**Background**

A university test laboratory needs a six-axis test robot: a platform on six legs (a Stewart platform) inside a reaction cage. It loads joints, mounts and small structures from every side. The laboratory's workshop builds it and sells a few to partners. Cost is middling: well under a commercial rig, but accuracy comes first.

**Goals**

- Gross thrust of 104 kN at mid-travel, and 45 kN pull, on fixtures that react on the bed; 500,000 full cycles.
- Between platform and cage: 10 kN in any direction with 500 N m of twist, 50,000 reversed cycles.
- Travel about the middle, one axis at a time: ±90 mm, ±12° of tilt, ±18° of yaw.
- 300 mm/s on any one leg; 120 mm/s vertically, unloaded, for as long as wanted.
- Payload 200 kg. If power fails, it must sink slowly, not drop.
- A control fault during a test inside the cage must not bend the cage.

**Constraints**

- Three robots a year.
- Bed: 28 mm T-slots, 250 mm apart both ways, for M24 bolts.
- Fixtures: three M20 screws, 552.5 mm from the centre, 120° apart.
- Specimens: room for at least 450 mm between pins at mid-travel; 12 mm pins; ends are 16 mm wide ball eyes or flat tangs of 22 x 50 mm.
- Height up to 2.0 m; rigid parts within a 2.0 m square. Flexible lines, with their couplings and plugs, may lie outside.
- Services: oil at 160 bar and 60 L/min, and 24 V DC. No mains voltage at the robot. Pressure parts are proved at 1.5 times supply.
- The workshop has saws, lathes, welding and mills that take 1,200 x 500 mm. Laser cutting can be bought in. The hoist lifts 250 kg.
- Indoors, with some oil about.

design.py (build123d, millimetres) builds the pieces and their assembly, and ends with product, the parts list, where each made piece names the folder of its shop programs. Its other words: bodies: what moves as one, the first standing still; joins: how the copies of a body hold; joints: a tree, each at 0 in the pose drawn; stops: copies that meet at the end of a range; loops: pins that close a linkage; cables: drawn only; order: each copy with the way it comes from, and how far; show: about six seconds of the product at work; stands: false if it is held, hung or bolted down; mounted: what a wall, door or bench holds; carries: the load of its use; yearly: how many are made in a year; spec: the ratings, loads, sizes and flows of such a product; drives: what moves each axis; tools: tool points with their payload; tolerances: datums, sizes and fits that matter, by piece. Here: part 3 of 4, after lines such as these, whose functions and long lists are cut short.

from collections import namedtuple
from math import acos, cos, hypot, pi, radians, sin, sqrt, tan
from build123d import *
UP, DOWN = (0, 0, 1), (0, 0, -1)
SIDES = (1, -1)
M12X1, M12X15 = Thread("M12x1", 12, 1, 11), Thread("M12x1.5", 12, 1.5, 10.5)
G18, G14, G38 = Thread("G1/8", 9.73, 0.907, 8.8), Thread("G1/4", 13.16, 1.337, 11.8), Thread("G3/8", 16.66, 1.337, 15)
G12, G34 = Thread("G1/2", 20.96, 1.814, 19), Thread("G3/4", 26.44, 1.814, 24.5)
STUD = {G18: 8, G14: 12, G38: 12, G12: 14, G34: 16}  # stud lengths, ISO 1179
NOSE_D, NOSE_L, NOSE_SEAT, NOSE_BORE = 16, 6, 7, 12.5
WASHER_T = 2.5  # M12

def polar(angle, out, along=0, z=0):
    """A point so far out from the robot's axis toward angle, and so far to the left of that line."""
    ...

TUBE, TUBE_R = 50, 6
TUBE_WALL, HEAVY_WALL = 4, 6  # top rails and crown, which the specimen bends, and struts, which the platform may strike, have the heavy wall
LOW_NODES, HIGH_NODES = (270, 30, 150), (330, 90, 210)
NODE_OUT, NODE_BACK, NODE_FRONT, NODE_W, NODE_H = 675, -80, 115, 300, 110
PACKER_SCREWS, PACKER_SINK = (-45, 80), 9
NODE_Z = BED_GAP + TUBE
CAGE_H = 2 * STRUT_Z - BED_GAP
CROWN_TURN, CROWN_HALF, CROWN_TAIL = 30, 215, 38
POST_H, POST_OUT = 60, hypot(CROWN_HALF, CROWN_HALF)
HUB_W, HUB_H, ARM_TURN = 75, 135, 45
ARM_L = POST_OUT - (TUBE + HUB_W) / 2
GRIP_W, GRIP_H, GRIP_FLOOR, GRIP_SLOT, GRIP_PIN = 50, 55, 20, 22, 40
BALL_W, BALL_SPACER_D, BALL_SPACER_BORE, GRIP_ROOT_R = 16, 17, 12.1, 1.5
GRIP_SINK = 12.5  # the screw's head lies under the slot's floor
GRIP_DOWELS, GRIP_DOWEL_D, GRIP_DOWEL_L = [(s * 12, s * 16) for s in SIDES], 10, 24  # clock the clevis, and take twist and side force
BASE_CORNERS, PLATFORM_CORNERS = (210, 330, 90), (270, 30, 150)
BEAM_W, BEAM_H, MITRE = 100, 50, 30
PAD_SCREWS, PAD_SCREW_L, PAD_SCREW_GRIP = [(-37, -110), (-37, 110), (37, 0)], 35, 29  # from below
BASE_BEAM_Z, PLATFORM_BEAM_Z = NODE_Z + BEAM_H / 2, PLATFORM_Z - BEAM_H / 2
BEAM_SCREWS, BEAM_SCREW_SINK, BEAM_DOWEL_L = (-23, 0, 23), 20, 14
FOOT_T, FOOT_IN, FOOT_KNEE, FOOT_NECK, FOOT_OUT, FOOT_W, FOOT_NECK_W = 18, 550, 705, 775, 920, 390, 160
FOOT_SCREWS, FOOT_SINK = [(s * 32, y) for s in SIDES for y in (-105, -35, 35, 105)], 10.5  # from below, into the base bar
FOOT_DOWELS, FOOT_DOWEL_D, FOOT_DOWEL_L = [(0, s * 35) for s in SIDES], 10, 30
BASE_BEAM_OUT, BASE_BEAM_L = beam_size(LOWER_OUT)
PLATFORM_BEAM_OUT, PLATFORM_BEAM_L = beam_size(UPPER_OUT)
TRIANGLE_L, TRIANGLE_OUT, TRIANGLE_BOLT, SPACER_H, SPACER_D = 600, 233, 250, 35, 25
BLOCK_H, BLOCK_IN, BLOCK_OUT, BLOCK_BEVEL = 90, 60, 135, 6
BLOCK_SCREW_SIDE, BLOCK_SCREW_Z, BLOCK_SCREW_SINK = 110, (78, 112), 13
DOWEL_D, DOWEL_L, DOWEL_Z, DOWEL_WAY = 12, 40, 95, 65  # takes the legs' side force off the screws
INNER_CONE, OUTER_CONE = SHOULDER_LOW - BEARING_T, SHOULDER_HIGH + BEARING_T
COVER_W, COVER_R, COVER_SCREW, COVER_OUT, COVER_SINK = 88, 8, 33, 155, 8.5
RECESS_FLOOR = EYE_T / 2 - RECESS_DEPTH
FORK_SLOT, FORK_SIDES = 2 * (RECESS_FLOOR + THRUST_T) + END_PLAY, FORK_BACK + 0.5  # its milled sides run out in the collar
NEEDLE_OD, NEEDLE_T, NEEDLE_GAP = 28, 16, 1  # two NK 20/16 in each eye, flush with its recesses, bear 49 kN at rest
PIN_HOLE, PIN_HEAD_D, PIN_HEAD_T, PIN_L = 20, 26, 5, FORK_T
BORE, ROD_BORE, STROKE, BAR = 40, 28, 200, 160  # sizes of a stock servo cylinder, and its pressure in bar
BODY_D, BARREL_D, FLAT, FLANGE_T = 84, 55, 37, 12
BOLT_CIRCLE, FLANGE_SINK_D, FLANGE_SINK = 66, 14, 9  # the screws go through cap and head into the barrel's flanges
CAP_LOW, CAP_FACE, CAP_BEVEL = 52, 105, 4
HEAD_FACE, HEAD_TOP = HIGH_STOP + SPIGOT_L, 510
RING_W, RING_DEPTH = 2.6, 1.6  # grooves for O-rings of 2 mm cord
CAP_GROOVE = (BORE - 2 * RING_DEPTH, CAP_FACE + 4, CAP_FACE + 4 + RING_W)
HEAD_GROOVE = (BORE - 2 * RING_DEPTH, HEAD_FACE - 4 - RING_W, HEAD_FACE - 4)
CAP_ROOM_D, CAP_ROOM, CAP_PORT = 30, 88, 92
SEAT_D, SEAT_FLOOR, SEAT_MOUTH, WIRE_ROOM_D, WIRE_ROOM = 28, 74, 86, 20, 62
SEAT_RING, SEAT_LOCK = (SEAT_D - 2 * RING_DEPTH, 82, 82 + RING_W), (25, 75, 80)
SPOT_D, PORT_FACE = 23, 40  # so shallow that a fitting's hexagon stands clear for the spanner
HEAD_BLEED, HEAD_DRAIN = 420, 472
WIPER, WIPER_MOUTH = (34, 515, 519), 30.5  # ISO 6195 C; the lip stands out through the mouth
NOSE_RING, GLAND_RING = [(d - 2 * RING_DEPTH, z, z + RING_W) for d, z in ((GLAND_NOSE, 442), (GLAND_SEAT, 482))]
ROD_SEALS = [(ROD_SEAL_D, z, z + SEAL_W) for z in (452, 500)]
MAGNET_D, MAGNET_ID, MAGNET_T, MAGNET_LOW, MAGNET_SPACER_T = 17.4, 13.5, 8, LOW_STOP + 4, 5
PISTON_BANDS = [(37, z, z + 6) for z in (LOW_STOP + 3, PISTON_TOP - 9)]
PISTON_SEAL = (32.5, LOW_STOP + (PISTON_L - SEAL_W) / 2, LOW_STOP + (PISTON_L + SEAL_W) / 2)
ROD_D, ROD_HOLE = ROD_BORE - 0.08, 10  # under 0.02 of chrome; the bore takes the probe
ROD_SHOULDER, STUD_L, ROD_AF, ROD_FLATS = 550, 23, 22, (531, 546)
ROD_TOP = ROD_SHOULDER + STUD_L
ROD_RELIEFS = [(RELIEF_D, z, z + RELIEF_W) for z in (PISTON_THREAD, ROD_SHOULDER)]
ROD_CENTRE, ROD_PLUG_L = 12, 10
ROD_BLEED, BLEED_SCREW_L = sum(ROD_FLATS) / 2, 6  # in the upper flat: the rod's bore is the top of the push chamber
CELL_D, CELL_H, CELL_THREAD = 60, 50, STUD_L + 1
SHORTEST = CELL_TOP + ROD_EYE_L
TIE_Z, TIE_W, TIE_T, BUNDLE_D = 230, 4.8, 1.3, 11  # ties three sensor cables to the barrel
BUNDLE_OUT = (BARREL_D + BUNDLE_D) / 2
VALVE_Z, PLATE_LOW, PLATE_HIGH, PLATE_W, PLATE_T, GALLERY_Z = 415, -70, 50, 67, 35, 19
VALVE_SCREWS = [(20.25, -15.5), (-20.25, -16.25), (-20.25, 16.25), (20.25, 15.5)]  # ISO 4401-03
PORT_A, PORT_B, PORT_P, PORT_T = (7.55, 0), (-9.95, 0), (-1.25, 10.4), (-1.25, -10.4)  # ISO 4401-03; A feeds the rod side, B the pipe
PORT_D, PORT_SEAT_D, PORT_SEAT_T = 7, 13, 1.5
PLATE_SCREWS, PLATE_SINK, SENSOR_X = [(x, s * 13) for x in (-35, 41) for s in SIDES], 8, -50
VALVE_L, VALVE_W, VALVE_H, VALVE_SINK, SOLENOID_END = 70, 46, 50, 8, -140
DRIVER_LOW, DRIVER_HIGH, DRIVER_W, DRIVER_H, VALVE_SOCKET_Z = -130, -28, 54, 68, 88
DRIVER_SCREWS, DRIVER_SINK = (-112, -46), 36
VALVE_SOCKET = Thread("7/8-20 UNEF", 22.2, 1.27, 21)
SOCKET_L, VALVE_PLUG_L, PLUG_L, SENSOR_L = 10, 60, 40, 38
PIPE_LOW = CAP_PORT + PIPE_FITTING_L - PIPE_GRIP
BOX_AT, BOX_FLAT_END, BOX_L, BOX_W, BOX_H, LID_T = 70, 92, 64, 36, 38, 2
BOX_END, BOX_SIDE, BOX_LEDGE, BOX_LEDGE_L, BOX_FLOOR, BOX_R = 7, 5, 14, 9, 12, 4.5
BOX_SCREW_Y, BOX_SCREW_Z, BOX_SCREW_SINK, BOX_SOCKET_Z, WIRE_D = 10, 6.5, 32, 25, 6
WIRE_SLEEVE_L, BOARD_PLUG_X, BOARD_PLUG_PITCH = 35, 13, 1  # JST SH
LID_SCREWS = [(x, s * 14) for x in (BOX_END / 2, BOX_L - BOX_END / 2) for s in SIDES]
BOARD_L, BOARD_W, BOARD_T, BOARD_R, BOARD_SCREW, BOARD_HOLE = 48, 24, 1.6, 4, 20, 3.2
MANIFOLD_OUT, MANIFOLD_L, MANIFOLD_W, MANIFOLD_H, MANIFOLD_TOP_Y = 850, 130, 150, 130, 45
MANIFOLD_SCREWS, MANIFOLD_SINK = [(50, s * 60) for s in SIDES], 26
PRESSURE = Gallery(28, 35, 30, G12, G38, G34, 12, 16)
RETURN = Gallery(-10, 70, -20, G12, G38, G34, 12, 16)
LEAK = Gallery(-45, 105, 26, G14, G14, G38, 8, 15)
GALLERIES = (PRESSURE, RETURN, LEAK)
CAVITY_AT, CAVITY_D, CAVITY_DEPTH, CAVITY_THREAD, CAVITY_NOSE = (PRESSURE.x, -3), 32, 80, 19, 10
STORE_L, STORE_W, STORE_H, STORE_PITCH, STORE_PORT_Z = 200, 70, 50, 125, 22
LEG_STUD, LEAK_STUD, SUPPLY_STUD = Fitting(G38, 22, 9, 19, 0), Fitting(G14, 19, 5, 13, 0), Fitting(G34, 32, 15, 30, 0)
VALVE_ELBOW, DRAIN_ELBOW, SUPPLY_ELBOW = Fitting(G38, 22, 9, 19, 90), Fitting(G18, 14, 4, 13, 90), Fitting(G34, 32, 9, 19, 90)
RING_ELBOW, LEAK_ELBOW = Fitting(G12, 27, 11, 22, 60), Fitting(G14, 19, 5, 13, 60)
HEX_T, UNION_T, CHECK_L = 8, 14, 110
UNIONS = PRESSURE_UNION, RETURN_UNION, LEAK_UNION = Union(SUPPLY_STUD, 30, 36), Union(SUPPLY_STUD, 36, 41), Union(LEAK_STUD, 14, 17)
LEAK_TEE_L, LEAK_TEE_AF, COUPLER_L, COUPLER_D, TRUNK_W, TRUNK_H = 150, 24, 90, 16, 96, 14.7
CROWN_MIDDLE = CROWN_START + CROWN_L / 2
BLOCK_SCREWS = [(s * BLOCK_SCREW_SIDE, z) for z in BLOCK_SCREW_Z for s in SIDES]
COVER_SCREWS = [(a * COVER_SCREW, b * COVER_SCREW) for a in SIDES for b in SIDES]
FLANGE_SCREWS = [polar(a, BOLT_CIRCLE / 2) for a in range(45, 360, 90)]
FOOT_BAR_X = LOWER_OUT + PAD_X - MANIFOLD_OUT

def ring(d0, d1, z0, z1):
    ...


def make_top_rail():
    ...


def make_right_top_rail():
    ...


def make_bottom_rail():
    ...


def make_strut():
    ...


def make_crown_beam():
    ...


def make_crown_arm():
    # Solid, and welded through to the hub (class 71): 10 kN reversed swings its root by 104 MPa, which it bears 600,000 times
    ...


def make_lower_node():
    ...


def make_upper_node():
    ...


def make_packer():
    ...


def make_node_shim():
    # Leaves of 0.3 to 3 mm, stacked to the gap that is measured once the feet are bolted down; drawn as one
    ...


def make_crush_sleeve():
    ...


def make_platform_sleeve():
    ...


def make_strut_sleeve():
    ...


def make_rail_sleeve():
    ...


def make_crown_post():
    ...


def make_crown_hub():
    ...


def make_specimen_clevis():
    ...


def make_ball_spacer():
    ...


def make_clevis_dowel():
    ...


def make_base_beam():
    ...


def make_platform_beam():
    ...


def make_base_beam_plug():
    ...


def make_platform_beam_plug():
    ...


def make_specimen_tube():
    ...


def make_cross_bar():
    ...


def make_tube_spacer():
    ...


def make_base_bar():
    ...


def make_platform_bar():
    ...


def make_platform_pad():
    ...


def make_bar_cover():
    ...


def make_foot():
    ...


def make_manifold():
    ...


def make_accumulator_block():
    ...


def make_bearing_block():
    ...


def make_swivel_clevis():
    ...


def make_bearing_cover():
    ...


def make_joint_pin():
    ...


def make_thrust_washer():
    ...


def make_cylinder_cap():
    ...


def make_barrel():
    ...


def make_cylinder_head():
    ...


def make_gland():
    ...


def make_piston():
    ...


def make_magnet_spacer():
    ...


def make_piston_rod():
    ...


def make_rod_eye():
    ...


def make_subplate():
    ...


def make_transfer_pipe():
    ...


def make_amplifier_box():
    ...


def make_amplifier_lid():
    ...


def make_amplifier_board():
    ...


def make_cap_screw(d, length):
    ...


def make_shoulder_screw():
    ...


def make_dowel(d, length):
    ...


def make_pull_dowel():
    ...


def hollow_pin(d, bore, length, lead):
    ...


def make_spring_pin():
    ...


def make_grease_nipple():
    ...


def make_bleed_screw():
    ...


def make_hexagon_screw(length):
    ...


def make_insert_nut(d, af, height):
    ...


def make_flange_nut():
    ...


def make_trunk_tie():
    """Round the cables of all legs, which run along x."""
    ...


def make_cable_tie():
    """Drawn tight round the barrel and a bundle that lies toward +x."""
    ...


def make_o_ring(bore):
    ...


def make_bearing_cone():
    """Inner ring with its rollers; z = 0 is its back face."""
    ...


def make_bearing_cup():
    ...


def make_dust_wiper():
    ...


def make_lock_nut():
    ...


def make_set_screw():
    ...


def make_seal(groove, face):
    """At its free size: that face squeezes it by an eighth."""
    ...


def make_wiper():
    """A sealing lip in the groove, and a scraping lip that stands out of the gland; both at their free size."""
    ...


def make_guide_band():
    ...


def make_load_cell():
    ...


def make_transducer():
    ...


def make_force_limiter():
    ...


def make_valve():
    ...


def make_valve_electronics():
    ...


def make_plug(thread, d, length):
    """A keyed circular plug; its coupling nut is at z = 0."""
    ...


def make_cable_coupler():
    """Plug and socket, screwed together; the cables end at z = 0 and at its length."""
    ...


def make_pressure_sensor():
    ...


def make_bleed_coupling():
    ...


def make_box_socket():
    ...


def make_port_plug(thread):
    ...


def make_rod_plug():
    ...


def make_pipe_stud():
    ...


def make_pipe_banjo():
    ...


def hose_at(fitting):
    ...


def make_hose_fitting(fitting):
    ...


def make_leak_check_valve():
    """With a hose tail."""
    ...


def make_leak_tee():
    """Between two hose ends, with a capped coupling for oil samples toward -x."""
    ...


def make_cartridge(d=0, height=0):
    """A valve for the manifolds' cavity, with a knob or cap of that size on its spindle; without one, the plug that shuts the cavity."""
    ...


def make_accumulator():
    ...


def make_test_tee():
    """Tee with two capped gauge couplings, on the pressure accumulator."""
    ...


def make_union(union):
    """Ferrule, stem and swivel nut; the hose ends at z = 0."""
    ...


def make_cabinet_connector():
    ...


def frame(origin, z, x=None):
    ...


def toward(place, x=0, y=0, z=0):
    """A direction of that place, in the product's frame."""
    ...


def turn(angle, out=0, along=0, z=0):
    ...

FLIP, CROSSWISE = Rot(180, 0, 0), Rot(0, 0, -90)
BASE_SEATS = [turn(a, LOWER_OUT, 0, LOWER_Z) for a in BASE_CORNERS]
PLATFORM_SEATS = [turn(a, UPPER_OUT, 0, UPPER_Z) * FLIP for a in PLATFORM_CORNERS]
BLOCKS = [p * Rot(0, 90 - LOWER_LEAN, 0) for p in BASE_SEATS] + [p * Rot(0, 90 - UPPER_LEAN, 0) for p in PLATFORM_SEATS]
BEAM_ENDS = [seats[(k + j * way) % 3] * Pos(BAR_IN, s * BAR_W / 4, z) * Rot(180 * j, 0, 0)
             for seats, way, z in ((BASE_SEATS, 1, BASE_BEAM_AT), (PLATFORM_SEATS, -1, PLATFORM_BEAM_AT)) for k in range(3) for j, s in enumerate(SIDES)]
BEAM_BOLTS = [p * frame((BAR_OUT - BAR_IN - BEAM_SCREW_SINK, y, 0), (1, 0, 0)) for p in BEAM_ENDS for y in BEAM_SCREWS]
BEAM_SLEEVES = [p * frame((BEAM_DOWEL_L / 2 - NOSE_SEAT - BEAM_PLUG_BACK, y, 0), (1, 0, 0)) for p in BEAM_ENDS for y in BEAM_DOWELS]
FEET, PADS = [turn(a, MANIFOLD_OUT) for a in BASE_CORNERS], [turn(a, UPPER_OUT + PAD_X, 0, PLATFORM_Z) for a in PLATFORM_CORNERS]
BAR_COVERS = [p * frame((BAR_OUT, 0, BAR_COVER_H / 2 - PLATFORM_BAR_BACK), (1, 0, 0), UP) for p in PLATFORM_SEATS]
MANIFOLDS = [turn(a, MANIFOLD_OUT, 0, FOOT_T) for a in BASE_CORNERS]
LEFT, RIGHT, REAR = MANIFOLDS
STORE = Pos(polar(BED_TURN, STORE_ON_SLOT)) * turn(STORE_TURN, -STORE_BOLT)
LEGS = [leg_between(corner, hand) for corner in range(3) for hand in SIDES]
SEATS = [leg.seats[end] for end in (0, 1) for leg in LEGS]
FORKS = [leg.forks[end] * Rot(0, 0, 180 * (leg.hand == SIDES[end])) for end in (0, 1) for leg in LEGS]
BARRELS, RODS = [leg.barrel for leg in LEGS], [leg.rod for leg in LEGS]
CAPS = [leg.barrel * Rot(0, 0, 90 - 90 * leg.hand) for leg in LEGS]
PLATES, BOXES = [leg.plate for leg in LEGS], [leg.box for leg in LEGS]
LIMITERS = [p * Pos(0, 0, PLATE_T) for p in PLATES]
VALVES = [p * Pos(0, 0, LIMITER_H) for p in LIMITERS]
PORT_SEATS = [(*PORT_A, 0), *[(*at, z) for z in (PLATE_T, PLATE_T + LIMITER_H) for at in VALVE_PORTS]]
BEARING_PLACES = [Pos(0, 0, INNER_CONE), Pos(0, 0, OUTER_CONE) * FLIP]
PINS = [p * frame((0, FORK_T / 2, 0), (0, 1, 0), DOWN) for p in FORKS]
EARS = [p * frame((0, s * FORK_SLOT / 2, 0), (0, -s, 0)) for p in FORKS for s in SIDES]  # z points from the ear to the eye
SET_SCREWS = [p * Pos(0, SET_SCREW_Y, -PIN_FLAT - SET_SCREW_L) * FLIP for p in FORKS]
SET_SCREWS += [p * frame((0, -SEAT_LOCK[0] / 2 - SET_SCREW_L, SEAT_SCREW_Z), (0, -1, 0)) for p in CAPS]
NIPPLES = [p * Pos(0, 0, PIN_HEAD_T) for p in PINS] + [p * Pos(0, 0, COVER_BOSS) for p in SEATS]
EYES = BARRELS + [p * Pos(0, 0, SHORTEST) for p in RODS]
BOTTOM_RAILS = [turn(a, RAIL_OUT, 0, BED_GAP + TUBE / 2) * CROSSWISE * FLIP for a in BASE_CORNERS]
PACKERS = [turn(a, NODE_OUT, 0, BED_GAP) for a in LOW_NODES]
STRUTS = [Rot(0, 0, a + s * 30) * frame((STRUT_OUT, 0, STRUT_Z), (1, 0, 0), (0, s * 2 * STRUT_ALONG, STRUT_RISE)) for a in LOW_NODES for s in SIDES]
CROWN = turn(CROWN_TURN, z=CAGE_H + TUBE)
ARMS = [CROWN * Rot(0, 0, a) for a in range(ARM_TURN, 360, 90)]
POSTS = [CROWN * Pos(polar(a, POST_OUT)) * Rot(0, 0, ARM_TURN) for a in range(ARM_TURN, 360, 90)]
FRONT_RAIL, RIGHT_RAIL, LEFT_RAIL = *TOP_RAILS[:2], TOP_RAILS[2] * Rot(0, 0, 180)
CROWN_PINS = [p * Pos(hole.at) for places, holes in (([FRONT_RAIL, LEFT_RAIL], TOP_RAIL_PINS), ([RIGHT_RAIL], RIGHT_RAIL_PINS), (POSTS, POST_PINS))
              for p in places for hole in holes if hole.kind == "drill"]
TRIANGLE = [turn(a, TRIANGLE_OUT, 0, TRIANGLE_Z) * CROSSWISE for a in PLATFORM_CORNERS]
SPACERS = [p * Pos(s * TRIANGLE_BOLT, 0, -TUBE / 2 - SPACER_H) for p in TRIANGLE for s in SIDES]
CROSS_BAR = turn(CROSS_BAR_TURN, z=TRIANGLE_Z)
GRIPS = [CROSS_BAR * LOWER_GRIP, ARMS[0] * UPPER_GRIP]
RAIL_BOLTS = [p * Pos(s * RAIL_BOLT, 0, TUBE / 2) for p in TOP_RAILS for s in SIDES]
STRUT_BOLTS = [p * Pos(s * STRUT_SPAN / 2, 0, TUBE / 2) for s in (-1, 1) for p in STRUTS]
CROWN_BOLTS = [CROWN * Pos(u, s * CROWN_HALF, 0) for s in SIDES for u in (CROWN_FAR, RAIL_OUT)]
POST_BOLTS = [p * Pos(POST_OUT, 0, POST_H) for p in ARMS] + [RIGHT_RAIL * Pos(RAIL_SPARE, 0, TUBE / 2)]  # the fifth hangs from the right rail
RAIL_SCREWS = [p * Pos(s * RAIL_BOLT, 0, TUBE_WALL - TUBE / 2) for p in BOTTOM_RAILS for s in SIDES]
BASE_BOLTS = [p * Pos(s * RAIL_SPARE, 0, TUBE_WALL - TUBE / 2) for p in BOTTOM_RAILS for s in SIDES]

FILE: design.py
SPACER_BOLTS = [p * Pos(0, 0, SPACER_H + TUBE_WALL) for p in SPACERS]
GRIP_SCREWS = [p * Pos(0, 0, GRIP_FLOOR - GRIP_SINK) for p in GRIPS]
GRIP_PINS = [p * frame((0, GRIP_W / 2, GRIP_PIN), (0, 1, 0)) for p in GRIPS]
GRIP_NUTS = [p * Pos(0, 0, -GRIP_W) * FLIP for p in GRIP_PINS]
ON_WASHER = Pos(0, 0, WASHER_T)
HEAD_WASHERS = RAIL_BOLTS + STRUT_BOLTS + CROWN_BOLTS + POST_BOLTS
NUT_SEATS = [p * Pos(0, 0, -grip) * FLIP for places, grip in (
    (BASE_BOLTS, TUBE_WALL + BEAM_H), (SPACER_BOLTS, TUBE_WALL + SPACER_H + BEAM_H),
    (CROWN_BOLTS, 2 * TUBE), (POST_BOLTS[:4], POST_H + TUBE), (POST_BOLTS[4:], TUBE)) for p in places]
BASE_SLEEVES, PLATFORM_SLEEVES = NUT_SEATS[:6], NUT_SEATS[6:12]  # the crown's narrow tubes bear their bolts without
BLOCK_BOLTS = [p * frame((BLOCK_SCREW_SINK - BLOCK_H / 2, y, z), (-1, 0, 0)) for p in BLOCKS for y, z in BLOCK_SCREWS]
DOWELS = [p * frame(((BLOCK_H - DOWEL_L) / 2, 0, DOWEL_Z), (1, 0, 0)) for p in BLOCKS]

# Fittings: z points out of the port, x the way that an elbow bends.
ELBOW_LEANS = [(100, 105), (70, 70), (65, 70), (25, 105), (65, 70), (70, 55)]  # inner and outer hose, outward from the leg's line
VALVE_ELBOWS = [g.plate * frame((PORT_P[0], s * PLATE_W / 2, GALLERY_Z), (0, s, 0), (cos(radians(lean)), 0, sin(radians(lean))))
                for g, leans in zip(LEGS, ELBOW_LEANS) for s, lean in zip(SIDES, leans[::g.hand])]
DRAIN_ELBOWS = [g.barrel * frame((0, -g.hand * PORT_FACE, HEAD_DRAIN), (0, -g.hand, 0), (0, 0, -1)) for g in LEGS]
DRAIN_PLUGS = [g.barrel * frame((0, g.hand * PORT_FACE, HEAD_DRAIN), (0, g.hand, 0)) for g in LEGS]
# The push chamber is bled at its two highest points, the top of the transfer pipe and of the rod's bore, and drained at the cap.
BLEEDS = [p for g in LEGS for p in (g.plate * frame((SENSOR_X, g.hand * PLATE_W / 2, GALLERY_Z), (0, g.hand, 0)),
                                    g.barrel * frame((0, g.hand * PORT_FACE, HEAD_BLEED), (0, g.hand, 0)))]
ROD_BLEEDS = [p * frame((-ROD_AF / 2, 0, ROD_BLEED), (-1, 0, 0)) for p in RODS]
PORT_PLUGS = [g.barrel * q for g in LEGS for q in (frame((0, -g.hand * PORT_FACE, HEAD_BLEED), (0, -g.hand, 0)), frame((-PORT_FACE, 0, CAP_PORT), (-1, 0, 0)))]
SENSORS = [g.plate * q for g in LEGS for q in (frame((SENSOR_X, -g.hand * PLATE_W / 2, GALLERY_Z), (0, -g.hand, 0)),
                                               frame((PLATE_HIGH, 0, GALLERY_Z), (1, 0, 0)))]
BOX_SOCKETS = [p * frame((BOX_L, 0, BOX_SOCKET_Z), (1, 0, 0), (0, 1, 0)) for p in BOXES]
VALVE_PLUGS = [p * frame((DRIVER_LOW - 2, 0, VALVE_SOCKET_Z), (-1, 0, 0)) for p in VALVES]
SENSOR_PLUGS = [p for k, g in enumerate(LEGS) for p in (
    BOX_SOCKETS[k] * Pos(0, 0, HEX_T + 1), SENSORS[2 * k] * Pos(0, 0, SENSOR_L), SENSORS[2 * k + 1] * Pos(0, 0, SENSOR_L),
    g.rod * frame((-CELL_D / 2 - 2, 0, ROD_SHOULDER + CELL_H / 2), (-1, 0, 0)))]


def top_port(manifold, gallery, side):
    return manifold * Pos(gallery.x, side * MANIFOLD_TOP_Y, MANIFOLD_H)


def ring_port(manifold, gallery, side):
    return manifold * frame((gallery.x, side * MANIFOLD_W / 2, gallery.z), (0, side, 0), (-1, 0, 0))


def inlet(manifold, gallery, bend=UP):
    return manifold * frame((MANIFOLD_L / 2, gallery.inlet_y, gallery.z), (1, 0, 0), bend)


LEG_STUDS = [top_port(MANIFOLDS[g.corner], gallery, g.hand) for g in LEGS for gallery in (PRESSURE, RETURN)]
LEAK_STUDS = [top_port(MANIFOLDS[g.corner], LEAK, g.hand) for g in LEGS]
# The right accumulator stands in the third leg's return; the left one is fed from the rear manifold.
*STORE_ELBOWS, TEST_TEE = [STORE * frame((a * STORE_PITCH / 2, b * STORE_W / 2, STORE_PORT_Z), (0, b, 0), UP) for a, b in ((1, -1), (1, 1), (-1, 1), (-1, -1))]
RING_ELBOWS = [ring_port(p, g, s) for p in MANIFOLDS for g in (PRESSURE, RETURN) for s in SIDES]
LEAK_ELBOWS = [ring_port(p, LEAK, s) for p in MANIFOLDS for s in SIDES]
SUPPLY_STUDS = [inlet(RIGHT, g) for g in (PRESSURE, RETURN)]
FEED_ELBOW = inlet(REAR, PRESSURE)
LARGE_PLUGS = [inlet(LEFT, PRESSURE), inlet(LEFT, RETURN), inlet(REAR, RETURN)]
SMALL_PLUGS = [inlet(p, LEAK) for p in (LEFT, REAR)]
LEAK_OUTLET = inlet(RIGHT, LEAK)
DRAIN_VALVE, CAVITY_PLUG, SAFETY_VALVE = [p * Pos(*CAVITY_AT, MANIFOLD_H) for p in MANIFOLDS]
ACCUMULATORS = [STORE * Pos(s * STORE_PITCH / 2, 0, STORE_H) for s in SIDES]


def middle(groove):
    return Pos(0, 0, (groove[1] + groove[2]) / 2)

# ---------------------------------------------------------------- hoses and cables

HOSE, RED_HOSE, CABLE = "#1e1e20 rubber", "#b01c28 rubber", "#8b918f rubber"
VALVE_CABLE_D, SENSOR_CABLE_D, LEAD_D, LANE = 9, 5, 0.8, 16
FLOOR_LINE = 22  # what runs lower lies on the floor


def line(d, finish, *stations):
    """A hose or cable through (body, point) stations; a place instead of a point also gives the way that it runs there."""
    points = [at.position if isinstance(at, Location) else Vector(at) for _, at in stations]
    through = []
    for k, (body, at) in enumerate(stations):
        if isinstance(at, Location):
            way = toward(at, z=1)
        else:
            back, ahead = points[k] - points[k - 1], points[k + 1] - points[k]
            way = (back / back.length**2 + ahead / ahead.length**2).normalized()
            if points[k].Z < FLOOR_LINE:
                way = Vector(way.X, way.Y).normalized()
        through.append([body, points[k], way])
    return {"d": d, "finish": finish, "through": through}


def on(body, *places):
    return [(body, at) for at in places]


def by_corner(leg, *points):
    """Points given outward, toward that leg's side and up, at its base corner."""
    return [polar(BASE_CORNERS[leg.corner], x, leg.hand * y, z) for x, y, z in points]


def by_barrel(leg, *points):
    """Points of the barrel; y is toward its outer side."""
    return [(leg.barrel * Pos(x, leg.hand * y, z)).position for x, y, z in points]


def mouth(place, fitting):
    return place * hose_at(fitting)


def lanes(points, left, up):
    """The same way, so far to its left and above it."""
    points = [Vector(p) for p in points]
    ways = [points[min(k + 1, len(points) - 1)] - points[max(k - 1, 0)] for k in range(len(points))]
    sides = [Vector(UP).cross(way).normalized() for way in ways]
    return [p + side * left + way.normalized().cross(side) * up for p, way, side in zip(points, ways, sides)]


def landed(points, union):
    """The union that lies on the floor at the end of these points, and the hose's way to it."""
    points = [Vector(x, y, union.fitting.hose / 2) for x, y in points]
    way = points[-1] - points[-2]
    return frame((points[-1].X, points[-1].Y, union.af / 2), way, Vector(UP).cross(way)), points[:-1]


def lying(at, heading, z):
    """The place of a fitting that lies on the floor, with its z toward that heading."""
    return frame((*at, z), polar(heading, 1), polar(heading + 90, 1))


# Each leg's inner and outer hose, from its valve to its manifold
INNER_ARC, OUTER_ARC = [(650, 180, 650), (790, 130, 590), (850, 70, 430)], [(640, 370, 560), (810, 330, 550), (890, 170, 450)]
LEG_HOSE_WAYS = [
    ([(620, 137, 590), (750, 85, 540), (850, 48, 420)], [(635, 350, 500), (760, 290, 520), (850, 140, 440)]), (INNER_ARC, OUTER_ARC),
    ([(620, 200, 700), (800, 200, 750), (940, 170, 690), (960, 110, 530), (895, 55, 360)], None),
    ([(450, 170, 740), (480, 70, 880), (560, 0, 900), (700, 20, 740), (820, 42, 430)], [(650, 310, 470), (790, 200, 510), (875, 80, 420)]),
    ([(640, 180, 670), (800, 120, 620), (875, 55, 430)], [(640, 370, 560), (800, 320, 550), (850, 160, 430)]),
    (INNER_ARC, [(610, 320, 670), (720, 230, 730), (850, 120, 630), (885, 60, 420)])]
DRAIN_WAY = [(440, 100, 430), (570, 60, 400), (720, 50, 420), (795, 45, 320)]
STORE_LOOP = [(20, -110, 200), (90, -330, 180), (200, -500, 200), (400, -640, 190), (600, -690, 130), (800, -700, 120), (970, -660, 200),
              (1070, -450, 430), (1020, -290, 550), (860, -120, 630)]
STORE_RETURN = [(725, -480, 340), (540, -570, 370), (350, -540, 340), (200, -380, 290), (150, -60, 270), (70, 150, 240)]
STORE_FEED = [(-110, 230, 230), (-20, 400, 310), (0, 620, 340), (0, 850, 320), (-20, 950, 250)]
# The ring hoses wind along each side of the base, and are 5% longer than the straight way: under pressure a hose shortens by up to 4%.
# From the axis and up, so far to either side of the node, and behind it:
RING_BEND, RING_WAYS = 320, {PRESSURE: ((445, 68), (508, 142)), RETURN: ((413, 68), (465, 126)), LEAK: ((585, 68), (520, 70))}
SUPPLY_WAYS = [[(1090, -545), (1280, -585), (1470, -700), (1590, -880), (1650, -1120)], [(1330, -535), (1510, -650), (1650, -860), (1720, -1100)]]
SUPPLY_CROSSING = [(1000, -585, 85), (1170, -545, 60)]  # the return hose lies over the pressure hose
LEAK_BEND, LEAK_WAY = [(1000, -565, 125), (985, -655, 60)], [(600, -965), (430, -1075), (160, -1175), (-50, -1270), (-250, -1400)]
LEAK_TEE = lying((880, -715), 218, LEAK_TEE_AF / 2)
COUPLINGS = [landed(way, union) for way, union in zip([*SUPPLY_WAYS, LEAK_WAY], UNIONS)]

# The cables of all legs join one trunk, which runs round the back to the cabinet's connector
TRUNK = [(-1090, -160), (-1040, 120), (-830, 500), (-520, 850), (-200, 1070), (130, 1080), (470, 880), (780, 570), (980, 460), (1170, 390),
         (1380, 320, TIE_T), (1680, 150, TIE_T), (1870, 25), (2050, -40), (2300, -55)]
TRUNK_END = frame((*TRUNK[-1], 0), UP, Vector(TRUNK[-1]) - Vector(TRUNK[-2]))
CONNECTOR = TRUNK_END * Pos(60, 0, 0)
TRUNK_TIES = [frame(TRUNK[k][:2], UP, Vector(TRUNK[k + 1][:2]) - Vector(TRUNK[k - 1][:2])) for k in (10, 11)]
# The stroke cables of the two front legs are lengthened at a coupler on the floor; then they join their way at this point.
COUPLERS = {0: (lying((-490, -610), 197, COUPLER_D / 2), 3), 3: (lying((615, -610), 10, COUPLER_D / 2), 4)}
# For each leg: its lane in the trunk, the trunk point where it joins, and its way there over the floor.
FLOOR_WAYS = [(0, 0, [(940, 290), (1050, 130), (1060, -150)]), (1, 1, [(900, 400)]), (4, 9, [(860, 400), (860, 600)]),
              (5, 9, [(940, 280), (1020, 110), (1010, -150), (930, -450), (880, -680)]), (2, 5, [(930, 250), (1030, 110)]), (3, 7, [(850, 420)])]
IN_LANE = [(-3.3, 4.7), (4.4, 2.7), (4.4, 8.2), (-5.5, 12.2), (0, 12.2)]  # valve cable and four sensor cables
SLACK_LOOP = [(-150, -190, 450), (-160, -130, 300), (-90, -20, 290), (-30, 28, 300)]  # the load cell's cable follows the whole stroke
DROP = [(600, 285, 180), (700, 315, 70), (800, 320, 0)]


def leg_hoses(k):
    leg, body = LEGS[k], f"cylinder {k + 1}"
    inner, outer = LEG_HOSE_WAYS[k]
    ways = (inner, outer)[::leg.hand]  # the P port is on the inner side of an anticlockwise leg
    hoses = [line(LEG_STUD.hose, RED_HOSE if way is inner and leg.corner == 1 else HOSE, (body, mouth(VALVE_ELBOWS[2 * k + j], VALVE_ELBOW)),
                  *on("frame", *by_corner(leg, *way), mouth(LEG_STUDS[2 * k + j], LEG_STUD) * FLIP)) for j, way in enumerate(ways) if way]
    return hoses + [line(LEAK_STUD.hose, HOSE, (body, mouth(DRAIN_ELBOWS[k], DRAIN_ELBOW)),
                         *on("frame", *by_corner(leg, *DRAIN_WAY), mouth(LEAK_STUDS[k], LEAK_STUD) * FLIP))]


def ring_hose(corner, gallery):
    fitting, (aside, behind) = LEAK_ELBOW if gallery is LEAK else RING_ELBOW, RING_WAYS[gallery]
    ends = [mouth(ring_port(MANIFOLDS[(corner + j) % 3], gallery, s), fitting) for j, s in enumerate(SIDES)]
    way = [polar(BASE_CORNERS[corner] + 60, out, along, z) for along, (out, z) in ((-RING_BEND, aside), (0, behind), (RING_BEND, aside))]
    return line(fitting.hose, HOSE, *on("frame", ends[0], *way, ends[1] * FLIP))


def leg_cables(k):
    leg, body, (lane, joins_at, floor) = LEGS[k], f"cylinder {k + 1}", FLOOR_WAYS[k]
    box, side, top, cell = [p * Pos(0, 0, PLUG_L) for p in SENSOR_PLUGS[4 * k:4 * k + 4]]
    tied = [leg.barrel * turn(90 * leg.hand, BUNDLE_OUT, 0, TIE_Z) * turn(a * leg.hand, (BUNDLE_D - SENSOR_CABLE_D) / 2) * FLIP for a in (-60, 60, 180)]
    starts = [
        [(body, VALVE_PLUGS[k] * Pos(0, 0, VALVE_PLUG_L)), *on("frame", *by_corner(leg, (670, 150, 310), (760, 210, 190), (820, 290, 50)))],
        [(body, box), *on("frame", *by_corner(leg, (590, 300, 115)))],
        [(body, side), *on(body, *by_barrel(leg, (45, 135, 315), (18, 62, 290)), tied[0], *by_barrel(leg, (15, 105, 150)))],
        [(body, top), *on(body, *by_barrel(leg, (40, 30, 580), (-10, 62, 540), (-35, 48, 420), (-10, 52, 330)), tied[1], *by_barrel(leg, (9, 105, 150)))],
        [(f"rod {k + 1}", cell), *on(body, *by_barrel(leg, *SLACK_LOOP), tied[2], *by_barrel(leg, (3, 105, 150)))]]
    cables = []
    for j, (start, (left, up)) in enumerate(zip(starts, IN_LANE)):
        across = (2.5 - lane) * LANE + left
        way = lanes(by_corner(leg, *DROP, *[(x, y, 0) for x, y in floor]) + [Vector(TRUNK[joins_at])], left, up)[(3, 1, 0, 0, 0)[j]:-1]
        way = [Vector(p.X, p.Y, max(p.Z, up)) for p in way] + lanes(TRUNK, across, up)[joins_at:-1]
        end = CONNECTOR * frame((0, across, up + 3), (1, 0, 0))
        if j == 1 and k in COUPLERS:
            coupler, rejoins = COUPLERS[k]
            cables.append(line(SENSOR_CABLE_D, CABLE, *start, ("frame", coupler)))
            start, way = on("frame", coupler * Pos(0, 0, COUPLER_L)), way[rejoins - 1:]
        cables.append(line(SENSOR_CABLE_D if j else VALVE_CABLE_D, CABLE, *start, *on("frame", *way, end)))
    return cables


def box_leads(k):
    """Three leads from the transducer and four from the socket, each set to its connector on the board."""
    leg, body, board = LEGS[k], f"cylinder {k + 1}", BOX_LEDGE + BOARD_T + 1.5
    at = lambda x, y, z, *way: (body, leg.box * frame((x, y * BOARD_PLUG_PITCH, z), way))
    near, far, axis = BOX_L / 2 - BOARD_PLUG_X, BOX_L / 2 + BOARD_PLUG_X, BOX_H / 2
    foot = lambda j: (body, leg.barrel * Pos(j, 0, SEAT_FLOOR) * FLIP)
    return [line(LEAD_D, f"{colour} rubber", foot(j), at(6 - FLAT, 0, axis + j, 1, 0, 0), at(-12, j, axis + 0.6, 1, 0, 0),
                 at(BOX_END - 1, j, axis + 0.6, 1, 0, 0),
                 at(near - 4, j, board + 7, 1, 0, 0), at(near, j, board, *DOWN)) for j, colour in ((1, "red"), (0, "black"), (-1, "white"))] + [
                     line(LEAD_D, f"{colour} rubber", at(BOX_L - BOX_END, j, BOX_SOCKET_Z, -1, 0, 0), at(far, j, board, *DOWN))
                     for j, colour in ((1.5, "brown"), (0.5, "blue"), (-0.5, "black"), (-1.5, "white"))]


STORE_MOUTHS = [mouth(p, VALVE_ELBOW) for p in STORE_ELBOWS]
HOSES = [hose for k in range(6) for hose in leg_hoses(k)] + [ring_hose(corner, g) for corner in range(3) for g in GALLERIES] + [
    line(LEG_STUD.hose, HOSE, *on("frame", STORE_MOUTHS[0], *STORE_LOOP), ("cylinder 3", mouth(VALVE_ELBOWS[5], VALVE_ELBOW) * FLIP)),
    line(LEG_STUD.hose, HOSE, *on("frame", mouth(LEG_STUDS[5], LEG_STUD), *STORE_RETURN, STORE_MOUTHS[1] * FLIP)),
    line(LEG_STUD.hose, HOSE, *on("frame", STORE_MOUTHS[2], *STORE_FEED, mouth(FEED_ELBOW, SUPPLY_ELBOW) * FLIP)),
    *[line(SUPPLY_STUD.hose, finish, *on("frame", mouth(stud, SUPPLY_STUD), *over, *way, end))
      for finish, stud, over, (end, way) in zip((RED_HOSE, HOSE), SUPPLY_STUDS, ([], SUPPLY_CROSSING), COUPLINGS)],
    line(LEAK_STUD.hose, HOSE, *on("frame", LEAK_OUTLET * Pos(0, 0, CHECK_L), *LEAK_BEND, LEAK_TEE)),
    line(LEAK_STUD.hose, HOSE, *on("frame", LEAK_TEE * Pos(0, 0, LEAK_TEE_L), *COUPLINGS[2][1], COUPLINGS[2][0]))]
CABLES = [cable for k in range(6) for cable in leg_cables(k) + box_leads(k)]

if __name__ == "__main__":
    top_rail, bottom_rail, strut, lower_node, upper_node = make_top_rail(), make_bottom_rail(), make_strut(), make_lower_node(), make_upper_node()
    crown_beam, crown_arm, crown_post, crown_hub = make_crown_beam(), make_crown_arm(), make_crown_post(), make_crown_hub()
    specimen_clevis, specimen_tube, cross_bar, tube_spacer = make_specimen_clevis(), make_specimen_tube(), make_cross_bar(), make_tube_spacer()
    crush_sleeve, wire_sleeve = make_crush_sleeve(), ring(WIRE_D - 2, WIRE_D + 0.2, -WIRE_SLEEVE_L, 0)
    strut_sleeve, rail_sleeve, packer, thrust_washer = make_strut_sleeve(), make_rail_sleeve(), make_packer(), make_thrust_washer()
    foot, base_bar, base_beam, manifold = make_foot(), make_base_bar(), make_base_beam(), make_manifold()
    platform_bar, platform_beam, platform_pad = make_platform_bar(), make_platform_beam(), make_platform_pad()
    bearing_block, swivel_clevis, joint_pin = make_bearing_block(), make_swivel_clevis(), make_joint_pin()
    bearing_cover, dust_wiper, dowel, clevis_dowel = make_bearing_cover(), make_dust_wiper(), make_pull_dowel(), make_clevis_dowel()
    base_beam_plug, platform_beam_plug, platform_sleeve = make_base_beam_plug(), make_platform_beam_plug(), make_platform_sleeve()
    node_shim, bar_cover, ball_spacer = make_node_shim(), make_bar_cover(), make_ball_spacer()
    cylinder_cap, barrel, cylinder_head, gland = make_cylinder_cap(), make_barrel(), make_cylinder_head(), make_gland()
    piston, piston_rod, rod_eye, subplate, transfer_pipe = make_piston(), make_piston_rod(), make_rod_eye(), make_subplate(), make_transfer_pipe()
    magnet_spacer, cable_tie = make_magnet_spacer(), make_cable_tie()
    amplifier_box, amplifier_lid, amplifier_board = make_amplifier_box(), make_amplifier_lid(), make_amplifier_board()

    m12 = {length: make_cap_screw(12, length) for length in (30, 80, 100, 110, 120, 130, 140)}
    m8 = {length: make_cap_screw(8, length) for length in (25, 55, 60, 140)}
    m10, m6, m5, m4, m3 = (make_cap_screw(*size) for size in ((10, 30), (6, PAD_SCREW_L), (5, 90), (4, 40), (3, 8)))
    spring_pin, beam_dowel, foot_dowel = make_spring_pin(), hollow_pin(NOSE_D + 0.01, NOSE_BORE, BEAM_DOWEL_L, 1), make_dowel(FOOT_DOWEL_D, FOOT_DOWEL_L)
    force_limiter, cable_coupler, trunk_tie = make_force_limiter(), make_cable_coupler(), make_trunk_tie()
    shoulder_screw, washer, nut, pin_nut = make_shoulder_screw(), ring(13, 24, 0, WASHER_T), make_insert_nut(12, 18, 10.8), make_flange_nut()
    cone, cup, lock_nut, set_screw = make_bearing_cone(), make_bearing_cup(), make_lock_nut(), make_set_screw()
    needle_bearing, magnet = ring(PIN_HOLE + 0.02, NEEDLE_OD, 0, NEEDLE_T), ring(MAGNET_ID, MAGNET_D, 0, MAGNET_T)
    barrel_ring, gland_ring, piston_ring, magnet_ring, port_ring = (make_o_ring(bore) for bore in (36, 38, 17.5, 13, 9))
    seat_ring, pivot_ring, nipple, bleed_screw = make_o_ring(24), make_o_ring(31), make_grease_nipple(), make_bleed_screw()
    piston_seal, guide_band = make_seal(PISTON_SEAL, BORE), make_guide_band()
    rod_seal, wiper = make_seal(ROD_SEALS[0], ROD_D), make_wiper()
    load_cell, transducer, rod_plug, pressure_sensor = make_load_cell(), make_transducer(), make_rod_plug(), make_pressure_sensor()
    valve, valve_electronics, accumulator, box_socket = make_valve(), make_valve_electronics(), make_accumulator(), make_box_socket()
    valve_plug, sensor_plug = make_plug(VALVE_SOCKET, 28, VALVE_PLUG_L), make_plug(M12X1, 16, PLUG_L)
    pipe_stud, pipe_banjo, bleed_coupling = make_pipe_stud(), make_pipe_banjo(), make_bleed_coupling()
    port_plug = {thread: make_port_plug(thread) for thread in (G18, G14, G38, G34)}
    fitting = {f: make_hose_fitting(f) for f in (LEG_STUD, LEAK_STUD, SUPPLY_STUD, VALVE_ELBOW, DRAIN_ELBOW, SUPPLY_ELBOW, RING_ELBOW, LEAK_ELBOW)}

    assembly = Compound(children=[
        *[p * bottom_rail for p in BOTTOM_RAILS],  # Bottom rail
        *[turn(a, NODE_OUT, 0, NODE_Z) * lower_node for a in LOW_NODES],  # Lower node
        *[p * packer for p in PACKERS],  # Packer
        *[turn(a, NODE_OUT) * node_shim for a in LOW_NODES],  # Node shim
        *[p * Pos(x, 0, PACKER_SINK) * FLIP * m8[60] for p in PACKERS for x in PACKER_SCREWS],  # Packer screw
        *[turn(a, NODE_OUT, 0, CAGE_H - TUBE) * FLIP * upper_node for a in HIGH_NODES],  # Upper node
        *[p * strut for p in STRUTS],  # Strut
        *[p * top_rail for p in (FRONT_RAIL, LEFT_RAIL)],  # Top rail
        RIGHT_RAIL * make_right_top_rail(),  # Right top rail-1
        *[CROWN * Pos(CROWN_MIDDLE, s * CROWN_HALF, -TUBE / 2) * crown_beam for s in SIDES],  # Crown beam
        ARMS[0] * crown_hub,  # Crown hub-1
        *[p * Pos((HUB_W + ARM_L) / 2, 0, POST_H - TUBE / 2) * crown_arm for p in ARMS],  # Crown arm
        *[p * crown_post for p in POSTS],  # Crown post
        *[p * spring_pin for p in CROWN_PINS],  # Crown pin
        *[p * specimen_clevis for p in GRIPS],  # Specimen clevis
        *[p * Pos(*at) * clevis_dowel for p in GRIPS for at in GRIP_DOWELS],  # Clevis dowel
        *[p * frame((0, s * BALL_W / 2, GRIP_PIN), (0, s, 0)) * ball_spacer for p in GRIPS for s in SIDES],  # Ball spacer
        *[p * foot for p in FEET],  # Foot
        *[p * Pos(FOOT_BAR_X + x, y, FOOT_SINK) * FLIP * m10 for p in FEET for x, y in FOOT_SCREWS],  # Foot screw
        *[p * Pos(FOOT_BAR_X + x, y, FOOT_T - FOOT_DOWEL_L / 2) * foot_dowel for p in FEET for x, y in FOOT_DOWELS],  # Foot dowel
        *[p * base_bar for p in BASE_SEATS],  # Base bar
        *[turn(a, BASE_BEAM_OUT, 0, BASE_BEAM_Z) * CROSSWISE * base_beam for a in PLATFORM_CORNERS],  # Base beam
        *[p * platform_bar for p in PLATFORM_SEATS],  # Platform bar
        *[turn(a, PLATFORM_BEAM_OUT, 0, PLATFORM_BEAM_Z) * CROSSWISE * platform_beam for a in BASE_CORNERS],  # Platform beam
        *[p * base_beam_plug for p in BEAM_ENDS[:6]],  # Base beam plug
        *[p * platform_beam_plug for p in BEAM_ENDS[6:]],  # Platform beam plug
        *[p * beam_dowel for p in BEAM_SLEEVES],  # Beam dowel

        *[p * m12[100] for p in BEAM_BOLTS],  # Beam screw
        *[p * bar_cover for p in BAR_COVERS],  # Bar cover
        *[p * platform_pad for p in PADS],  # Platform pad
        *[p * Pos(x, y, -PAD_SCREW_GRIP) * FLIP * m6 for p in PADS for x, y in PAD_SCREWS],  # Pad screw
        *[p * tube_spacer for p in SPACERS],  # Tube spacer
        *[p * specimen_tube for p in TRIANGLE],  # Specimen tube
        CROSS_BAR * cross_bar,  # Cross bar-1
        *[p * ON_WASHER * m12[80] for p in RAIL_BOLTS + STRUT_BOLTS],  # Frame bolt
        *[p * m12[30] for p in RAIL_SCREWS + GRIP_SCREWS],  # Frame screw
        *[p * m12[80] for p in BASE_BOLTS],  # Base bolt
        *[p * m12[110] for p in SPACER_BOLTS],  # Spacer bolt
        *[p * ON_WASHER * m12[130] for p in CROWN_BOLTS],  # Crown bolt
        *[p * ON_WASHER * m12[140] for p in POST_BOLTS[:4]],  # Post bolt
        POST_BOLTS[4] * ON_WASHER * make_hexagon_screw(120),  # Hanger screw-1
        *[p * crush_sleeve for p in BASE_SLEEVES],  # Crush sleeve
        *[p * platform_sleeve for p in PLATFORM_SLEEVES],  # Platform sleeve
        *[p * strut_sleeve for p in STRUT_BOLTS],  # Strut sleeve
        *[p * rail_sleeve for p in RAIL_BOLTS],  # Rail sleeve
        *[p * washer for p in HEAD_WASHERS + NUT_SEATS + GRIP_NUTS],  # Washer
        *[p * ON_WASHER * nut for p in NUT_SEATS],  # Nut
        *[p * shoulder_screw for p in GRIP_PINS],  # Specimen bolt
        *[p * ON_WASHER * pin_nut for p in GRIP_NUTS],  # Specimen nut

        *[p * bearing_block for p in BLOCKS],  # Bearing block
        *[p * m12[100] for p in BLOCK_BOLTS],  # Block screw
        *[p * dowel for p in DOWELS],  # Dowel
        *[p * q * cup for p in SEATS for q in BEARING_PLACES],  # Bearing cup
        *[p * q * cone for p in FORKS for q in BEARING_PLACES],  # Bearing cone
        *[p * dust_wiper for p in SEATS],  # Dust wiper
        *[p * bearing_cover for p in SEATS],  # Bearing cover
        *[p * Pos(x, y, COVER_OUT - COVER_SINK) * m8[25] for p in SEATS for x, y in COVER_SCREWS],  # Cover screw
        *[p * swivel_clevis for p in FORKS],  # Swivel clevis
        *[p * Pos(0, 0, OUTER_CONE) * lock_nut for p in FORKS],  # Lock nut
        *[p * joint_pin for p in PINS],  # Joint pin
        *[p * set_screw for p in SET_SCREWS],  # Set screw
        *[p * thrust_washer for p in EARS],  # Thrust washer
        *[p * Pos(0, 0, (FORK_SLOT / 2 - RECESS_FLOOR) / 2) * pivot_ring for p in EARS],  # Pivot O-ring
        *[p * nipple for p in NIPPLES],  # Grease nipple
        *[p * frame((0, s * NEEDLE_GAP / 2, 0), (0, s, 0)) * needle_bearing for p in EYES for s in SIDES],  # Needle bearing

        *[p * cylinder_cap for p in CAPS],  # Cylinder cap
        *[p * barrel for p in BARRELS],  # Barrel
        *[p * cylinder_head for p in BARRELS],  # Cylinder head
        *[p * gland for p in BARRELS],  # Gland
        *[p * Pos(q.X, q.Y, CAP_LOW + FLANGE_SINK) * FLIP * m8[55] for p in BARRELS for q in FLANGE_SCREWS],  # Flange screw
        *[p * Pos(q.X, q.Y, HEAD_TOP - FLANGE_SINK) * m8[140] for p in BARRELS for q in FLANGE_SCREWS],  # Head screw
        *[p * middle(g) * barrel_ring for p in BARRELS for g in (CAP_GROOVE, HEAD_GROOVE)],  # Barrel O-ring
        *[p * middle(NOSE_RING) * barrel_ring for p in BARRELS],  # Nose O-ring
        *[p * middle(GLAND_RING) * gland_ring for p in BARRELS],  # Gland O-ring
        *[p * middle(g) * rod_seal for p in BARRELS for g in ROD_SEALS],  # Rod seal
        *[p * middle(WIPER) * wiper for p in BARRELS],  # Wiper
        *[p * transducer for p in BARRELS],  # Position transducer
        *[p * middle(SEAT_RING) * seat_ring for p in BARRELS],  # Transducer O-ring
        *[p * piston for p in RODS],  # Piston
        *[p * middle(PISTON_SEAL) * piston_seal for p in RODS],  # Piston seal
        *[p * middle(g) * guide_band for p in RODS for g in PISTON_BANDS],  # Guide band
        *[p * Pos(0, 0, MAGNET_LOW) * magnet for p in RODS],  # Position magnet
        *[p * Pos(0, 0, MAGNET_LOW - RING_DEPTH / 2) * magnet_ring for p in RODS],  # Magnet O-ring
        *[p * Pos(0, 0, MAGNET_LOW + MAGNET_T) * magnet_spacer for p in RODS],  # Magnet spacer
        *[p * middle(ROD_RELIEFS[0]) * piston_ring for p in RODS],  # Piston O-ring
        *[p * piston_rod for p in RODS],  # Piston rod
        *[p * Pos(0, 0, ROD_TOP - ROD_PLUG_L) * rod_plug for p in RODS],  # Rod plug
        *[p * bleed_screw for p in ROD_BLEEDS],  # Bleed screw
        *[p * Pos(0, 0, ROD_SHOULDER) * load_cell for p in RODS],  # Load cell
        *[p * Pos(0, 0, SHORTEST) * rod_eye for p in RODS],  # Rod eye

        *[p * subplate for p in PLATES],  # Subplate
        *[p * Pos(x, y, z + PORT_SEAT_T / 2) * port_ring for p in PLATES for x, y, z in PORT_SEATS],  # Port O-ring
        *[p * Pos(x, y, PLATE_T - PLATE_SINK) * m6 for p in PLATES for x, y in PLATE_SCREWS],  # Subplate screw
        *[p * force_limiter for p in LIMITERS],  # Force limiter
        *[p * valve for p in VALVES],  # Servo valve
        *[p * valve_electronics for p in VALVES],  # Valve electronics
        *[p * Pos(x, 0, VALVE_H + DRIVER_H - DRIVER_SINK) * m4 for p in VALVES for x in DRIVER_SCREWS],  # Electronics screw
        *[p * Pos(x, y, VALVE_H - VALVE_SINK) * m5 for p in VALVES for x, y in VALVE_SCREWS],  # Valve screw
        *[p * frame((PLATE_LOW, 0, GALLERY_Z), (-1, 0, 0), (0, 1, 0)) * pipe_stud for p in PLATES],  # Pipe stud
        *[p * frame((PORT_FACE, 0, CAP_PORT), (1, 0, 0), UP) * pipe_banjo for p in BARRELS],  # Pipe banjo
        *[p * Pos(FLAT + GALLERY_Z, 0, PIPE_LOW) * transfer_pipe for p in BARRELS],  # Transfer pipe
        *[p * fitting[VALVE_ELBOW] for p in VALVE_ELBOWS + STORE_ELBOWS],  # Hose elbow
        *[p * fitting[DRAIN_ELBOW] for p in DRAIN_ELBOWS],  # Drain elbow
        *[p * port_plug[G18] for p in DRAIN_PLUGS],  # Drain plug
        *[p * port_plug[G14] for p in PORT_PLUGS],  # Port plug
        *[p * bleed_coupling for p in BLEEDS],  # Bleed coupling
        *[p * pressure_sensor for p in SENSORS],  # Pressure sensor
        *[p * amplifier_box for p in BOXES],  # Amplifier box
        *[p * frame((BOX_L - BOX_SCREW_SINK, s * BOX_SCREW_Y, BOX_SCREW_Z), (1, 0, 0)) * m4 for p in BOXES for s in SIDES],  # Box screw
        *[p * frame((BOX_END, 0, BOX_H / 2), (1, 0, 0)) * wire_sleeve for p in BOXES],  # Wire sleeve
        *[p * Pos(BOX_L / 2, 0, BOX_LEDGE) * amplifier_board for p in BOXES],  # Amplifier board
        *[p * Pos(BOX_L / 2 + s * BOARD_SCREW, 0, BOX_LEDGE + BOARD_T) * m3 for p in BOXES for s in SIDES],  # Board screw
        *[p * Pos(0, 0, BOX_H) * amplifier_lid for p in BOXES],  # Amplifier lid
        *[p * Pos(x, y, BOX_H + LID_T) * m3 for p in BOXES for x, y in LID_SCREWS],  # Lid screw
        *[p * box_socket for p in BOX_SOCKETS],  # Box socket
        *[p * valve_plug for p in VALVE_PLUGS],  # Valve plug
        *[p * sensor_plug for p in SENSOR_PLUGS],  # Sensor plug
        *[g.barrel * turn(90 * g.hand, z=TIE_Z) * cable_tie for g in LEGS],  # Cable tie

        *[p * manifold for p in MANIFOLDS],  # Manifold
        *[p * Pos(x, y, MANIFOLD_H - MANIFOLD_SINK) * m12[120] for p in MANIFOLDS for x, y in MANIFOLD_SCREWS],  # Manifold screw
        *[p * fitting[LEG_STUD] for p in LEG_STUDS],  # Hose stud
        *[p * fitting[LEAK_STUD] for p in LEAK_STUDS],  # Leak stud
        *[p * fitting[RING_ELBOW] for p in RING_ELBOWS],  # Ring elbow
        *[p * fitting[LEAK_ELBOW] for p in LEAK_ELBOWS],  # Leak elbow
        *[p * fitting[SUPPLY_STUD] for p in SUPPLY_STUDS],  # Supply stud
        FEED_ELBOW * fitting[SUPPLY_ELBOW],  # Feed elbow-1
        *[p * port_plug[G34] for p in LARGE_PLUGS],  # Inlet plug
        *[p * port_plug[G38] for p in SMALL_PLUGS],  # Leak plug
        LEAK_OUTLET * make_leak_check_valve(),  # Leak check valve-1
        CAVITY_PLUG * make_cartridge(),  # Cavity plug-1
        SAFETY_VALVE * make_cartridge(24, 50),  # Safety valve-1
        DRAIN_VALVE * make_cartridge(32, 42),  # Drain valve-1
        STORE * make_accumulator_block(),  # Accumulator block-1
        *[p * accumulator for p in ACCUMULATORS],  # Accumulator
        TEST_TEE * make_test_tee(),  # Test tee-1
        COUPLINGS[0][0] * make_union(PRESSURE_UNION),  # Supply coupling-1
        COUPLINGS[1][0] * make_union(RETURN_UNION),  # Return coupling-1
        COUPLINGS[2][0] * make_union(LEAK_UNION),  # Leak coupling-1
        LEAK_TEE * make_leak_tee(),  # Leak tee-1
        *[p * cable_coupler for p, _ in COUPLERS.values()],  # Cable coupler
        *[p * trunk_tie for p in TRUNK_TIES],  # Trunk tie
        CONNECTOR * make_cabinet_connector(),  # Cabinet connector-1
    ])

# ---------------------------------------------------------------- product

GREY, BLACK, RED = "#5c5751 paint", "#18181a paint", "#d8161a paint"
S235, S355, C45, CRMO, ALUMINIUM = "mild steel S235", "structural steel S355", "steel C45", "alloy steel 42CrMo4", "aluminium 6061-T6"
CASE_STEEL, BRONZE, SHEET_ALUMINIUM = "case-hardening steel 16MnCr5", "phosphor bronze", "aluminium 5052-H32"


def made(name, material, finish, **more):
    return {name: {"folder": name.lower().replace(" ", "_"), "material": material, "finish": finish, **more}}


def bought(name, what, finish=None, material=None, grams=None, **more):
    given = {"finish": finish, "material": material, "grams": grams}
    return {name: {"bought": what, **{key: value for key, value in given.items() if value}, **more}}


def thread_of(male, thread, start, end):
    start, end = ((0, 0, p) if isinstance(p, (int, float)) else p for p in (start, end))
    return {"male": male, "d": thread.d, "pitch": thread.pitch, "from": start, "to": end}


def screwed_in(name, what, thread, grams, finish="zinc steel", also=()):
    return bought(name, what, finish, "steel", grams, threads=[thread_of(True, thread, 0, -STUD[thread]), *also])


def copies(name, k, each=1):
    """The copies of the k-th set of that piece."""
    return [f"{name}-{k * each + j + 1}" for j in range(each)]


def span(name, first, count):
    return [f"{name}-{first + j}" for j in range(count)]


def sets(k, counts):
    return [copy for name, each in counts.items() for copy in copies(name, k, each)]


SWIVEL_FIXED = {"Dust wiper": 1, "Bearing cup": 2, "Bearing cover": 1, "Cover screw": 4}
SWIVEL_TURNING = {"Swivel clevis": 1, "Bearing cone": 2, "Lock nut": 1, "Joint pin": 1, "Set screw": 1, "Thrust washer": 2, "Pivot O-ring": 2, "Grease nipple": 1}
CYLINDER = {"Cylinder cap": 1, "Barrel": 1, "Cylinder head": 1, "Gland": 1, "Flange screw": 4, "Head screw": 4, "Barrel O-ring": 2, "Nose O-ring": 1,
            "Gland O-ring": 1, "Rod seal": 2, "Wiper": 1, "Position transducer": 1, "Transducer O-ring": 1,
            "Subplate": 1, "Port O-ring": 9, "Subplate screw": 4, "Force limiter": 1, "Servo valve": 1, "Valve electronics": 1, "Electronics screw": 2,
            "Valve screw": 4, "Pipe stud": 1, "Pipe banjo": 1, "Transfer pipe": 1, "Hose elbow": 2, "Drain elbow": 1, "Drain plug": 1, "Port plug": 2,
            "Bleed coupling": 2, "Pressure sensor": 2, "Amplifier box": 1, "Box screw": 2, "Wire sleeve": 1, "Amplifier board": 1, "Board screw": 2,
            "Amplifier lid": 1, "Lid screw": 4, "Box socket": 1, "Valve plug": 1, "Cable tie": 1, "Needle bearing": 2}
ROD = {"Piston rod": 1, "Piston": 1, "Piston seal": 1, "Guide band": 2, "Position magnet": 1, "Magnet O-ring": 1, "Magnet spacer": 1,
       "Piston O-ring": 1, "Rod plug": 1, "Bleed screw": 1, "Load cell": 1, "Rod eye": 1}


def nut_washers(first, count):
    """The washers under those nuts."""
    return span("Washer", len(HEAD_WASHERS) + first, count)


BODIES = {"frame": [], "platform": [
    *sets(0, {"Platform bar": 3, "Platform beam": 3, "Platform pad": 3, "Tube spacer": 6, "Specimen tube": 3, "Cross bar": 1, "Spacer bolt": 6}),
    *sets(0, {"Platform beam plug": 6, "Platform sleeve": 6, "Pad screw": 9, "Bar cover": 3}),
    *sets(0, {"Specimen clevis": 1, "Clevis dowel": 2, "Ball spacer": 2, "Specimen bolt": 1, "Specimen nut": 1}), "Frame screw-7", *nut_washers(22, 1),
    *sets(1, {"Nut": 6, "Beam screw": 18, "Beam dowel": 12}), *nut_washers(7, 6), *span("Grease nipple", 19, 6),
    *sets(1, {"Bearing block": 3, "Block screw": 12, "Dowel": 3}), *[copy for k in range(6, 12) for copy in sets(k, SWIVEL_FIXED)]]}
JOINTS, LOOPS, STOPS, DRIVES = [], [], [], []
PUSH, PULL = BAR / 10 * pi / 4 * BORE**2, BAR / 10 * pi / 4 * (BORE**2 - ROD_BORE**2)  # 20.1 kN and 10.3 kN
